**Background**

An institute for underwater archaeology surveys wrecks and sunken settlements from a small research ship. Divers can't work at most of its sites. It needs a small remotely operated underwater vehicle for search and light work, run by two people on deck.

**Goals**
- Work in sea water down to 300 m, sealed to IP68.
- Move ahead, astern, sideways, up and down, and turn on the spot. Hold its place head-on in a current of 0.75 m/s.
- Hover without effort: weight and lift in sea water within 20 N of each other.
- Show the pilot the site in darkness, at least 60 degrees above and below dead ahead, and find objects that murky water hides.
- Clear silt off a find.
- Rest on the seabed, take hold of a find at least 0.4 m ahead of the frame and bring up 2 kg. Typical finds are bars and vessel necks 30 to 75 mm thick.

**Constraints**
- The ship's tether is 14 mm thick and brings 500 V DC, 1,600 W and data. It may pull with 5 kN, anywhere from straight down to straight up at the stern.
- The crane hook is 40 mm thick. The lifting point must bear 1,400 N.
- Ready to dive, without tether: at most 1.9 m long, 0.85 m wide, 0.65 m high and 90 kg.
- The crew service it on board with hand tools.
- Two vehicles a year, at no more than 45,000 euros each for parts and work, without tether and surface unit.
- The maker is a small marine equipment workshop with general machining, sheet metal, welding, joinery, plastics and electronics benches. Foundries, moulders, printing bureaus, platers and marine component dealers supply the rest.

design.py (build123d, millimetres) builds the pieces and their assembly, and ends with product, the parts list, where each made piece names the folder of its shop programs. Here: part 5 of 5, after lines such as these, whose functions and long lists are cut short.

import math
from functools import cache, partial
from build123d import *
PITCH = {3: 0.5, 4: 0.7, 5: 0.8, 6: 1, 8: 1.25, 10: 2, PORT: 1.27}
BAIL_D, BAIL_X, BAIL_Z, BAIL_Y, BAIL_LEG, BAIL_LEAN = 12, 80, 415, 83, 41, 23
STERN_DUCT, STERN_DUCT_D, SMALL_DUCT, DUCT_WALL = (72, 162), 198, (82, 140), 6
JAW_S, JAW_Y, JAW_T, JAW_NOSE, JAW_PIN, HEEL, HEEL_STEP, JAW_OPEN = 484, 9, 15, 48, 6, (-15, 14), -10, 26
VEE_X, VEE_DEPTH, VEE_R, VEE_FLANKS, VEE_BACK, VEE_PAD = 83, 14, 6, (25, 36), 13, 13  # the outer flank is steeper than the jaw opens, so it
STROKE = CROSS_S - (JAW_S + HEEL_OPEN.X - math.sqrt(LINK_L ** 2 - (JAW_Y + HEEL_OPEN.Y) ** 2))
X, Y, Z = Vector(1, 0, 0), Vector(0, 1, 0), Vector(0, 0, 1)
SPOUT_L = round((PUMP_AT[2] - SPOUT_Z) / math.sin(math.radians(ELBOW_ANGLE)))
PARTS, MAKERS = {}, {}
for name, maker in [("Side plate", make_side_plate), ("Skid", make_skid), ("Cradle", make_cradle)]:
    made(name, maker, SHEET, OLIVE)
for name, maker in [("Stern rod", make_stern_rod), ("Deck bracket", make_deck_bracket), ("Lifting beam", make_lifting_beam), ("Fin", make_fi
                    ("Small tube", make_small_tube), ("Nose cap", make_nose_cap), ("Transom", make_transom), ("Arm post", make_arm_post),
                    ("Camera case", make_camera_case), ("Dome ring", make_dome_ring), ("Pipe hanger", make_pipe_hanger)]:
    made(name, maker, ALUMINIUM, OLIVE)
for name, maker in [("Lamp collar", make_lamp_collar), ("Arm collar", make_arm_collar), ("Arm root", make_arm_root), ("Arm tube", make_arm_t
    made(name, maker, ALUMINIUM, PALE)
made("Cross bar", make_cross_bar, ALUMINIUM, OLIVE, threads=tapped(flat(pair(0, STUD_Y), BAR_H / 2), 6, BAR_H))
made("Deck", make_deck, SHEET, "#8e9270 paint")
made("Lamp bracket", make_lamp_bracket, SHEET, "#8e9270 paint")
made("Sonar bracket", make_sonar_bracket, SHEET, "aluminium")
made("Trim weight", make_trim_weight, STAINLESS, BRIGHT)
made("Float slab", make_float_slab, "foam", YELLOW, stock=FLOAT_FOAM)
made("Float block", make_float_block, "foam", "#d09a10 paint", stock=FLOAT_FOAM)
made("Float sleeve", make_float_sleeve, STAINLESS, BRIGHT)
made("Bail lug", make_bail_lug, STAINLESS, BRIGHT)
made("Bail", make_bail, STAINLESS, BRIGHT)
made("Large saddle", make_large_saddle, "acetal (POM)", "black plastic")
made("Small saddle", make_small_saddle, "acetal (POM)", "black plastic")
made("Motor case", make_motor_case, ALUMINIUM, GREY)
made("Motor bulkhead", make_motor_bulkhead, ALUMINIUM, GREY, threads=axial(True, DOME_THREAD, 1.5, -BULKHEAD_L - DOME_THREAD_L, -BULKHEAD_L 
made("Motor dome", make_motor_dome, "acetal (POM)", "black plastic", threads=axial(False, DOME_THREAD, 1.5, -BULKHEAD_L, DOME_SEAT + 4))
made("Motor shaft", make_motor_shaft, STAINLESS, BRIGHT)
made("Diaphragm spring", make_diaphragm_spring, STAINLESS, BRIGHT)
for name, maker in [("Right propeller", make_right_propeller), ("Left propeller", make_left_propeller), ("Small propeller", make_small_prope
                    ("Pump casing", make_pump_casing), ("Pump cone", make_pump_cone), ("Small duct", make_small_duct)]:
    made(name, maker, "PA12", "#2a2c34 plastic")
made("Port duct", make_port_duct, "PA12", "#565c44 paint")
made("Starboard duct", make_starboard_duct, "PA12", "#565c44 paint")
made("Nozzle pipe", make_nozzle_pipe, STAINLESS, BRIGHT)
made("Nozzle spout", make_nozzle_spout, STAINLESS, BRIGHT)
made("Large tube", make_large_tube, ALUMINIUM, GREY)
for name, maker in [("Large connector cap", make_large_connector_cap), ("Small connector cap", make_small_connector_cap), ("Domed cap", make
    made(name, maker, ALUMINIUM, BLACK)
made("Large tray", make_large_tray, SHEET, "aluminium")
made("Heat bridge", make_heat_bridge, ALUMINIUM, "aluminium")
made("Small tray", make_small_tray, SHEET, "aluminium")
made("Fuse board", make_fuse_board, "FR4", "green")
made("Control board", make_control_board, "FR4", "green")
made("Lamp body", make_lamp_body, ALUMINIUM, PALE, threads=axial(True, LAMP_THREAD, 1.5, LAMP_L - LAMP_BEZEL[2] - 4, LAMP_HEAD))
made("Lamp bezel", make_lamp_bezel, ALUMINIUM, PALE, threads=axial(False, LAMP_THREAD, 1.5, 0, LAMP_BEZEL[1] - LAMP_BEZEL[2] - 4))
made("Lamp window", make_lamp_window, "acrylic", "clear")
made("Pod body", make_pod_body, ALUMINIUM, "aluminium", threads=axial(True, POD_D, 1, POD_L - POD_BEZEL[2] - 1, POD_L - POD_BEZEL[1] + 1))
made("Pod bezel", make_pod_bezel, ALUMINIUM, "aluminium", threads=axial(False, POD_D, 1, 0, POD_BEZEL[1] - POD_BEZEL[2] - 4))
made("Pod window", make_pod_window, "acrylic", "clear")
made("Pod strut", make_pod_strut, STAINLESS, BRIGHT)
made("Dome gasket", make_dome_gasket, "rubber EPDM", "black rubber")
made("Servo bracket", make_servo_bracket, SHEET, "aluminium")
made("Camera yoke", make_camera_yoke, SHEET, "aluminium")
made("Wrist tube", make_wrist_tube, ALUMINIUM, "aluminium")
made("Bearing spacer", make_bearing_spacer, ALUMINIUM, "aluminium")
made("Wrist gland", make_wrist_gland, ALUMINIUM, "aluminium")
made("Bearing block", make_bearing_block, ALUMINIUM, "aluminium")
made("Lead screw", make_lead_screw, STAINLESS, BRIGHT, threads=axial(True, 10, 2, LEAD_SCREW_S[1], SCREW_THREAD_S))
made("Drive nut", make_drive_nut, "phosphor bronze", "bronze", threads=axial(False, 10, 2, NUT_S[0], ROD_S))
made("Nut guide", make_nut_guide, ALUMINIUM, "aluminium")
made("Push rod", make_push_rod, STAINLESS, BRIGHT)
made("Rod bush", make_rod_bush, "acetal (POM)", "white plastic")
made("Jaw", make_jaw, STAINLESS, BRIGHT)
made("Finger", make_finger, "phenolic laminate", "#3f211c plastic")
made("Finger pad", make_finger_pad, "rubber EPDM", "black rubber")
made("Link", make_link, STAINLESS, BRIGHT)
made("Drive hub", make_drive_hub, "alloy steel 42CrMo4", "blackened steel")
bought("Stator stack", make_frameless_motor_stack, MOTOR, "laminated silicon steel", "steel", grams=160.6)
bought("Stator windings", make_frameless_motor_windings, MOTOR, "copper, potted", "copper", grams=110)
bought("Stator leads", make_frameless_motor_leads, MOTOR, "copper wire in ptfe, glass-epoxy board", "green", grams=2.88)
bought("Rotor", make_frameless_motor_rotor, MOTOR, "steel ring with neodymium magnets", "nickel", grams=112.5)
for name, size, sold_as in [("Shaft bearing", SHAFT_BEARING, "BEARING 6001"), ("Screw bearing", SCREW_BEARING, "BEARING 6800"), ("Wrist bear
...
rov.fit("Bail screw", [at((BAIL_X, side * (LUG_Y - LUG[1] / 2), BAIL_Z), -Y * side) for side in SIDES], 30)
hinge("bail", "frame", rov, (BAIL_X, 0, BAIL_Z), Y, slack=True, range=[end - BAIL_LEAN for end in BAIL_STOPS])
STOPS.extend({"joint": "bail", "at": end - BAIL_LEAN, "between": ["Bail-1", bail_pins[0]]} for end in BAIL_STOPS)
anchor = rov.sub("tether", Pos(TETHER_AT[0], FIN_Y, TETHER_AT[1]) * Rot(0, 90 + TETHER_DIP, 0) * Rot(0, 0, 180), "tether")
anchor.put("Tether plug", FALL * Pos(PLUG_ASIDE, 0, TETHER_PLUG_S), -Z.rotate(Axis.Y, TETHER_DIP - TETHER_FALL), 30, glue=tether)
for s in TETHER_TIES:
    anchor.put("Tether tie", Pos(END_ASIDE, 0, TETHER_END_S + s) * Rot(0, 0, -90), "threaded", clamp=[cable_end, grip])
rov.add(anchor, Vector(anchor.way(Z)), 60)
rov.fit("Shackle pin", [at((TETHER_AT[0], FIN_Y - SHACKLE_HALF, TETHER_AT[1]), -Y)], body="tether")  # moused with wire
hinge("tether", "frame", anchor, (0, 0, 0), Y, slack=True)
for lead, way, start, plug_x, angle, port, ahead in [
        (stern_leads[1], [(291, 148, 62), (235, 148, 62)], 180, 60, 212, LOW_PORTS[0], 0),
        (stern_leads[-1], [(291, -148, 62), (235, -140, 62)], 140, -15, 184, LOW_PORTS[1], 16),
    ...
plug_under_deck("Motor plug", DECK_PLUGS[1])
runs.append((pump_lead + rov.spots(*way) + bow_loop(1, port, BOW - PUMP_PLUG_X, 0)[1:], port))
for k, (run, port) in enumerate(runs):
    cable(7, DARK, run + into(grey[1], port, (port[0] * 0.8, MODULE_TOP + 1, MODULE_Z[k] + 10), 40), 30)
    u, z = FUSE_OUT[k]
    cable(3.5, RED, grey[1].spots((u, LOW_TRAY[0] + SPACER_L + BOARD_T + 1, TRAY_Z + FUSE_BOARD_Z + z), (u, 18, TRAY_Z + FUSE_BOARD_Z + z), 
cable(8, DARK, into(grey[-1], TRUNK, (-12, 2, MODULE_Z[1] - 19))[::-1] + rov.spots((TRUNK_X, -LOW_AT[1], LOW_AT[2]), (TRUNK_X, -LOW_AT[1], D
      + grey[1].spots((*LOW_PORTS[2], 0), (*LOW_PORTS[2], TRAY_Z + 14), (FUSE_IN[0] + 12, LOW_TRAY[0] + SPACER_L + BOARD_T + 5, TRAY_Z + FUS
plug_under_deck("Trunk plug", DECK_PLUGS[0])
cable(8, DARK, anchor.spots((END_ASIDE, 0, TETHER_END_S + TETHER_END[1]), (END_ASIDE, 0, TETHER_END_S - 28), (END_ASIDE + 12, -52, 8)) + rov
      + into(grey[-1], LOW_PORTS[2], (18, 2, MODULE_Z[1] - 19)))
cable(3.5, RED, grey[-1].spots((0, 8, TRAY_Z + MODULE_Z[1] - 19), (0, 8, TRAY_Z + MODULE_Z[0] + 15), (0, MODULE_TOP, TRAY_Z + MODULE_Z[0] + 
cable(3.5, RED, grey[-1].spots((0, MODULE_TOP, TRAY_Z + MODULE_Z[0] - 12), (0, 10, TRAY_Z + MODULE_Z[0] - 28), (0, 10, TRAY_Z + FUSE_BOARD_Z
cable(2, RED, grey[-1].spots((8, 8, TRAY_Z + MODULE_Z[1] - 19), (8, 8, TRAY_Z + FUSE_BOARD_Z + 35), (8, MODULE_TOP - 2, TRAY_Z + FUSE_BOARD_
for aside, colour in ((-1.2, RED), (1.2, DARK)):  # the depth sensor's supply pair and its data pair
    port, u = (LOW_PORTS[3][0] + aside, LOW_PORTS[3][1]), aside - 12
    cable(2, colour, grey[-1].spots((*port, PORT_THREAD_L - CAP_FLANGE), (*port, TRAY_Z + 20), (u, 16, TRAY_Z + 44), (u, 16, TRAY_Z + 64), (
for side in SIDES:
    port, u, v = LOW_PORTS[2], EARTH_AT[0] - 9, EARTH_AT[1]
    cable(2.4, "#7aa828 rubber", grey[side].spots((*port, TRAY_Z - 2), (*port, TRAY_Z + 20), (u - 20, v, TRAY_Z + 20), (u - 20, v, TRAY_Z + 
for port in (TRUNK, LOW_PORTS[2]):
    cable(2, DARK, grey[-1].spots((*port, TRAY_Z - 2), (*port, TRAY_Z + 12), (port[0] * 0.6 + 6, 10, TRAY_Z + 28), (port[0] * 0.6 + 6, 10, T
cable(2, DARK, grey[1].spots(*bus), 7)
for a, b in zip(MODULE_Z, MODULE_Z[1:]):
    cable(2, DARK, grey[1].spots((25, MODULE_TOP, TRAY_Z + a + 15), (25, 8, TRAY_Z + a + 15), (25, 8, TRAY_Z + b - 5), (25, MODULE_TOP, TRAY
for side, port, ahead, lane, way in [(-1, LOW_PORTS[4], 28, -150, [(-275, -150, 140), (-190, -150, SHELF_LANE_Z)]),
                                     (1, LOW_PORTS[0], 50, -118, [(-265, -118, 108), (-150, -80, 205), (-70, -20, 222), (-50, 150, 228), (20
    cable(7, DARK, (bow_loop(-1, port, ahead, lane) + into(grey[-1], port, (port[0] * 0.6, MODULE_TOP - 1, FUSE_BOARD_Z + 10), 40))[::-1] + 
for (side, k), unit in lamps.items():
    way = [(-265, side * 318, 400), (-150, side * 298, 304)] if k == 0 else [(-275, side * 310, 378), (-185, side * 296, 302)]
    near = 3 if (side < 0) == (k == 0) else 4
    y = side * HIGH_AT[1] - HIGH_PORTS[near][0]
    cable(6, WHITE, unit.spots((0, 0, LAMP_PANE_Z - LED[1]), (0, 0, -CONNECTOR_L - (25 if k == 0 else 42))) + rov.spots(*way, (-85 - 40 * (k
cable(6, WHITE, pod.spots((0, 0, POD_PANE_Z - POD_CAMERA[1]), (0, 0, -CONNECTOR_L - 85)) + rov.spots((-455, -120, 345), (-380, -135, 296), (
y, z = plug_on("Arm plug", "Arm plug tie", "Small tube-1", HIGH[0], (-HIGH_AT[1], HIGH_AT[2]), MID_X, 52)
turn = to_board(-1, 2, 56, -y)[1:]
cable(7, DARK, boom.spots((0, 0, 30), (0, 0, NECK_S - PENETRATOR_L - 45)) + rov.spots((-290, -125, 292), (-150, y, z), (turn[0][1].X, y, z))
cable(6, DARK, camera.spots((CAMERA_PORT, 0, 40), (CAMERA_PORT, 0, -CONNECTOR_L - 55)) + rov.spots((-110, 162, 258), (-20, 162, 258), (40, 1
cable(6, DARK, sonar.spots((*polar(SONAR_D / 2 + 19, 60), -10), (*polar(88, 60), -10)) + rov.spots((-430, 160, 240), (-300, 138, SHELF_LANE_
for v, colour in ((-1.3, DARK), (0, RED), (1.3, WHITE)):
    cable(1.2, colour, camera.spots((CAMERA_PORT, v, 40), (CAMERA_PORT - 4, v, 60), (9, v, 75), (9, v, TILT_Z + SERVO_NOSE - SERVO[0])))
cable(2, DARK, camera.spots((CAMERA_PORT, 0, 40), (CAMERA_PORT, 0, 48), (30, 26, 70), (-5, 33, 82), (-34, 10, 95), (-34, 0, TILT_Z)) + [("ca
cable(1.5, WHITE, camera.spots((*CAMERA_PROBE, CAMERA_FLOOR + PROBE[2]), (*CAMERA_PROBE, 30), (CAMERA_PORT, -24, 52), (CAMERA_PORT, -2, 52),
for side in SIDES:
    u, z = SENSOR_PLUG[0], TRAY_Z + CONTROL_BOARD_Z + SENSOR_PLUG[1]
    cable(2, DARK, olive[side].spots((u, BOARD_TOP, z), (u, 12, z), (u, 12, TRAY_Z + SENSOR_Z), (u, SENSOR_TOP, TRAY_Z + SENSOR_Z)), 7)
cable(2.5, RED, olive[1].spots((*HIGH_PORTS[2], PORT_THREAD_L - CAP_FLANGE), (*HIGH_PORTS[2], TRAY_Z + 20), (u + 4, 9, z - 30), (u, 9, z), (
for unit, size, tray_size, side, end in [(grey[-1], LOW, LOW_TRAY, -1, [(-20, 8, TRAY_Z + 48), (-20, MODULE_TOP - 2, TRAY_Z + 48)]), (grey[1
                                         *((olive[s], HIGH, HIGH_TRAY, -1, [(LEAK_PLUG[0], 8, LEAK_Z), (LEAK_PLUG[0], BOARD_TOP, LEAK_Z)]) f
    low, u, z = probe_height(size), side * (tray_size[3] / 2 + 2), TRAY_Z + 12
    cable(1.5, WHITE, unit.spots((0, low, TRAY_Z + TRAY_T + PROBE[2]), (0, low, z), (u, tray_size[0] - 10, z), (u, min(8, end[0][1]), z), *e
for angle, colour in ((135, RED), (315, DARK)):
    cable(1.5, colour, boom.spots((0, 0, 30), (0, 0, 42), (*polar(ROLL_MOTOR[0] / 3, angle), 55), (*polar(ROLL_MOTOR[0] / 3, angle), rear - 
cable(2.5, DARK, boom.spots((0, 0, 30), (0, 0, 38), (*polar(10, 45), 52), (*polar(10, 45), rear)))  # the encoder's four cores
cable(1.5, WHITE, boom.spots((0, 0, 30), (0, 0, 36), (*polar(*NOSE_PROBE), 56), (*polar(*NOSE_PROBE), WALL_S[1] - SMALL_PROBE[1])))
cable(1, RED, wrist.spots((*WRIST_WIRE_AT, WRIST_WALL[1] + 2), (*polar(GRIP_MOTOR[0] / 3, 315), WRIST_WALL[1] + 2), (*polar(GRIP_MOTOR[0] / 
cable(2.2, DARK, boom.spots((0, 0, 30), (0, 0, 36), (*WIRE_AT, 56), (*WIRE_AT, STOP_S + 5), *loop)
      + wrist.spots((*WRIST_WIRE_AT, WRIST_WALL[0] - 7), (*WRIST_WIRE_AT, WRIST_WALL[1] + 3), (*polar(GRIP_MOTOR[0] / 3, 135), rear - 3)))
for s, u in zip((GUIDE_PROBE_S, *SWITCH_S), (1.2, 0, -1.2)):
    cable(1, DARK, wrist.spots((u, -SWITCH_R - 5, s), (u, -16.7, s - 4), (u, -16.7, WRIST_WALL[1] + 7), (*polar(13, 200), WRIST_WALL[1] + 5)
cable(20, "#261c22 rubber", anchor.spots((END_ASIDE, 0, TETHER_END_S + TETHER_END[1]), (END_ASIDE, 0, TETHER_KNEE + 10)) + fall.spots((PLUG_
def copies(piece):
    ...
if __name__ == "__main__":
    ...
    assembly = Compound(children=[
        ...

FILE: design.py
        *copies("Housing band"),  # Housing band
        *copies("Board spacer"),  # Board spacer
        *copies("Fuse board"),  # Fuse board
        *copies("Button screw M3x8"),  # Button screw M3x8
        *copies("Motor driver"),  # Motor driver
        *copies("Motor case"),  # Motor case
        *copies("Shaft seal seat"),  # Shaft seal seat
        *copies("Wave spring"),  # Wave spring
        *copies("Stator stack"),  # Stator stack
        *copies("Stator windings"),  # Stator windings
        *copies("Stator leads"),  # Stator leads
        *copies("Motor shaft"),  # Motor shaft
        *copies("Rotor"),  # Rotor
        *copies("Shaft bearing inner ring"),  # Shaft bearing inner ring
        *copies("Shaft bearing outer ring"),  # Shaft bearing outer ring
        *copies("Shaft seal"),  # Shaft seal
        *copies("Motor bulkhead"),  # Motor bulkhead
        *copies("O ring 67x3"),  # O ring 67x3
        *copies("Fill valve"),  # Fill valve
        *copies("Diaphragm"),  # Diaphragm
        *copies("Diaphragm spring"),  # Diaphragm spring
        *copies("Motor dome"),  # Motor dome
        *copies("Washer M10"),  # Washer M10
        *copies("Dowel 3x24"),  # Dowel 3x24
        *copies("Pump casing"),  # Pump casing
        *copies("Washer M4"),  # Washer M4
        *copies("Impeller"),  # Impeller
        *copies("Washer M8"),  # Washer M8
        *copies("Lock nut M8"),  # Lock nut M8
        *copies("Pump cone"),  # Pump cone
        *copies("Cap screw M4x25"),  # Cap screw M4x25
        *copies("Lock nut M4"),  # Lock nut M4
        *copies("O ring 63x2"),  # O ring 63x2
        *copies("Nozzle pipe"),  # Nozzle pipe
        *copies("Nozzle spout"),  # Nozzle spout
        *copies("Nozzle elbow"),  # Nozzle elbow
        *copies("Pipe hanger"),  # Pipe hanger
        *copies("Cap screw M5x16"),  # Cap screw M5x16
        *copies("Pipe band"),  # Pipe band
        *copies("Countersunk screw M6x40"),  # Countersunk screw M6x40
        *copies("Washer M6"),  # Washer M6
        *copies("Button screw M6x25"),  # Button screw M6x25
        *copies("Deck"),  # Deck
        *copies("Port duct"),  # Port duct
        *copies("Right propeller"),  # Right propeller
        *copies("Starboard duct"),  # Starboard duct
        *copies("Left propeller"),  # Left propeller
        *copies("Small tube"),  # Small tube
        *copies("Small connector cap"),  # Small connector cap
        *copies("Nose cap"),  # Nose cap
        *copies("Small tray"),  # Small tray
        *copies("Control board"),  # Control board
        *copies("Rate gyro"),  # Rate gyro
        *copies("Small saddle"),  # Small saddle
        *copies("Shelf strap"),  # Shelf strap
        *copies("Depth sensor"),  # Depth sensor
        *copies("Compass"),  # Compass
        *copies("Camera case"),  # Camera case
        *copies("Camera connector"),  # Camera connector
        *copies("Servo bracket"),  # Servo bracket
        *copies("Tilt servo"),  # Tilt servo
        *copies("Tilt servo horn"),  # Tilt servo horn
        *copies("Camera yoke"),  # Camera yoke
        *copies("Tilt camera"),  # Tilt camera
        *copies("O ring 102x2"),  # O ring 102x2
        *copies("Camera dome"),  # Camera dome
        *copies("Dome gasket"),  # Dome gasket
        *copies("Dome ring"),  # Dome ring
        *copies("Cap screw M4x20"),  # Cap screw M4x20
        *copies("Camera strap"),  # Camera strap
        *copies("Sonar bracket"),  # Sonar bracket
        *copies("Sonar"),  # Sonar
        *copies("Sonar head"),  # Sonar head
        *copies("Button screw M4x12"),  # Button screw M4x12
        *copies("Arm post"),  # Arm post
        *copies("Button screw M8x25"),  # Button screw M8x25
        *copies("Arm tube"),  # Arm tube
        *copies("Arm nose"),  # Arm nose
        *copies("O ring 47x3"),  # O ring 47x3
        *copies("Cable bush 26"),  # Cable bush 26
        *copies("Hardened dowel 5x20"),  # Hardened dowel 5x20
        *copies("Roll motor"),  # Roll motor
        *copies("Roll motor shaft"),  # Roll motor shaft
        *copies("Cap screw M3x30"),  # Cap screw M3x30
        *copies("Wrist tube"),  # Wrist tube
        *copies("Cable bush 10"),  # Cable bush 10
        *copies("Wrist gland"),  # Wrist gland
        *copies("O ring 49x2"),  # O ring 49x2
        *copies("Wrist seal"),  # Wrist seal
        *copies("Wrist wiper"),  # Wrist wiper
        *copies("Wrist bearing inner ring"),  # Wrist bearing inner ring
        *copies("Wrist bearing outer ring"),  # Wrist bearing outer ring
        *copies("Bearing spacer"),  # Bearing spacer
        *copies("Circlip 40"),  # Circlip 40
        *copies("Drive hub"),  # Drive hub
        *copies("Hardened dowel 5x30"),  # Hardened dowel 5x30
        *copies("Palm"),  # Palm
        *copies("O ring 34x2"),  # O ring 34x2
        *copies("Rod seal"),  # Rod seal
        *copies("Rod bush"),  # Rod bush
        *copies("Push rod"),  # Push rod
        *copies("Jaw"),  # Jaw
        *copies("Jaw bush"),  # Jaw bush
        *copies("Finger"),  # Finger
        *copies("Button screw M4x16"),  # Button screw M4x16
        *copies("Finger pad"),  # Finger pad
        *copies("Link"),  # Link
        *copies("Dowel 4x14"),  # Dowel 4x14
        *copies("Jaw pin"),  # Jaw pin
        *copies("Drive nut"),  # Drive nut
        *copies("Dowel 3x18"),  # Dowel 3x18
        *copies("Limit magnet"),  # Limit magnet
        *copies("Dowel 3x8"),  # Dowel 3x8
        *copies("Nut guide"),  # Nut guide
        *copies("Limit switch"),  # Limit switch
        *copies("Bearing block"),  # Bearing block
        *copies("Lead screw"),  # Lead screw
        *copies("Thrust bearing shaft washer"),  # Thrust bearing shaft washer
        *copies("Thrust bearing housing washer"),  # Thrust bearing housing washer
        *copies("Screw bearing inner ring"),  # Screw bearing inner ring
        *copies("Screw bearing outer ring"),  # Screw bearing outer ring
        *copies("Circlip 10"),  # Circlip 10
        *copies("Grip motor"),  # Grip motor
        *copies("Grip motor shaft"),  # Grip motor shaft
        *copies("Cap screw M3x22"),  # Cap screw M3x22
        *copies("Arm root"),  # Arm root
        *copies("Arm collar"),  # Arm collar
        *copies("Pod body"),  # Pod body
        *copies("Pod camera"),  # Pod camera
        *copies("Pod window"),  # Pod window
        *copies("O ring 21x2"),  # O ring 21x2
        *copies("Pod bezel"),  # Pod bezel
        *copies("Pod strut"),  # Pod strut
        *copies("Arm band"),  # Arm band
        *copies("Pod band"),  # Pod band
        *copies("Lock washer M8"),  # Lock washer M8
        *copies("Cap screw M8x30"),  # Cap screw M8x30
        *copies("Fin"),  # Fin
        *copies("Small duct"),  # Small duct
        *copies("Small propeller"),  # Small propeller
        *copies("Washer M5"),  # Washer M5
        *copies("Tether end"),  # Tether end
        *copies("Countersunk screw M6x35"),  # Countersunk screw M6x35
        *copies("Lifting beam"),  # Lifting beam
        *copies("Bail lug"),  # Bail lug
        *copies("Button screw M8x35"),  # Button screw M8x35
        *copies("Lamp body"),  # Lamp body
        *copies("LED module"),  # LED module
        *copies("Lamp window"),  # Lamp window
        *copies("O ring 65x2"),  # O ring 65x2
        *copies("Lamp bezel"),  # Lamp bezel
        *copies("Connector"),  # Connector
        *copies("Lamp collar"),  # Lamp collar
        *copies("Button screw M5x12"),  # Button screw M5x12
        *copies("Float stud"),  # Float stud
        *copies("Float block"),  # Float block
        *copies("Float slab"),  # Float slab
        *copies("Float sleeve"),  # Float sleeve
        *copies("Float washer"),  # Float washer
        *copies("Bail"),  # Bail
        *copies("Bail screw"),  # Bail screw
        *copies("Motor plug"),  # Motor plug
        *copies("Motor plug tie"),  # Motor plug tie
        *copies("Deck tie"),  # Deck tie
        *copies("Trunk plug"),  # Trunk plug
        *copies("Arm plug"),  # Arm plug
        *copies("Arm plug tie"),  # Arm plug tie
        *copies("Tether plug"),  # Tether plug
        *copies("Small anode"),  # Small anode
        *copies("Small leak probe"),  # Small leak probe
        *copies("Test plug"),  # Test plug
        *copies("Small desiccant"),  # Small desiccant
        *copies("Transom"),  # Transom
        *copies("Cap screw M6x55"),  # Cap screw M6x55
        *copies("Dowel 8x22"),  # Dowel 8x22
        *copies("Shackle"),  # Shackle
        *copies("Cable grip"),  # Cable grip
        *copies("Tether"),  # Tether
        *copies("Tether tie"),  # Tether tie
        *copies("Shackle pin"),  # Shackle pin
    ])

    product = {
        "name": "Sofokl-1 remotely operated underwater vehicle",
        "yearly": 2,
        "pieces": {name: PARTS[name] for name in PLACES},
        "bodies": BODIES,
        "joins": JOINS,
        "joints": JOINTS,
        "stops": STOPS,
        "loops": LOOPS,
        "couples": COUPLES,
        "drives": DRIVES,
        "tools": [{"on": "Palm-1", "at": wrist.point(0, 0, JAW_S + VEE_X), "payload_kg": 2}],
        "cables": CABLES,
        "order": rov.steps,
        "balances": True,  # it swims
        "stands": False,
        "show": [{"light": True, "move": {"port propeller": 1080, "starboard propeller": -1080, "vertical propeller": 720, "camera tilt": -45}, "seconds": 1.5, "steady": True},
                 {"move": {"grip screw": round(STROKE / PITCH[10] * 360), "lateral propeller": 720, "silt pump": 1440, "wrist": 80, "camera tilt": 30}, "seconds": 1.8},
                 {"move": {"wrist": -60, "port propeller": 1800, "starboard propeller": -1800, "camera tilt": 15}, "seconds": 1.2},
                 {"move": {"grip screw": 0, "wrist": 0, "vertical propeller": 2160, "camera tilt": 0}, "seconds": 1.8}],
        "spec": {"grams": 77000,
                 "volts": 500, "watts": 1600, "ip": 68,  # direct current, at the tether
                 "work": [{"drive": "grip screw", "by": "motor", "out": "port jaw", "travel": JAW_OPEN, "newtons": 10000, "rated": 900}],
                 "loads": [{"on": "Bail-1", "newtons": 1400, "way": rov.way(Z.rotate(Axis.Y, BAIL_LEAN))},  # on the crane, with nearly as much again for the swell
                           *({"on": "Fin-1", "newtons": 5000, "way": way, "at": anchor.point(0, 0, 0)} for way in (anchor.way(Z), rov.way(X), rov.way(Z)))],  # the grip's rating, at the shackle's pin: as drawn, astern and up
                 "flows": [{"of": "water", "bar": 0.2, "in": pump.point(30, 30, SMALL_DUCT[0] + 3), "out": rounded((nozzle.frame * spout * Pos(0, 0, SPOUT_L - 30)).position), "bore": 15}]},
    }
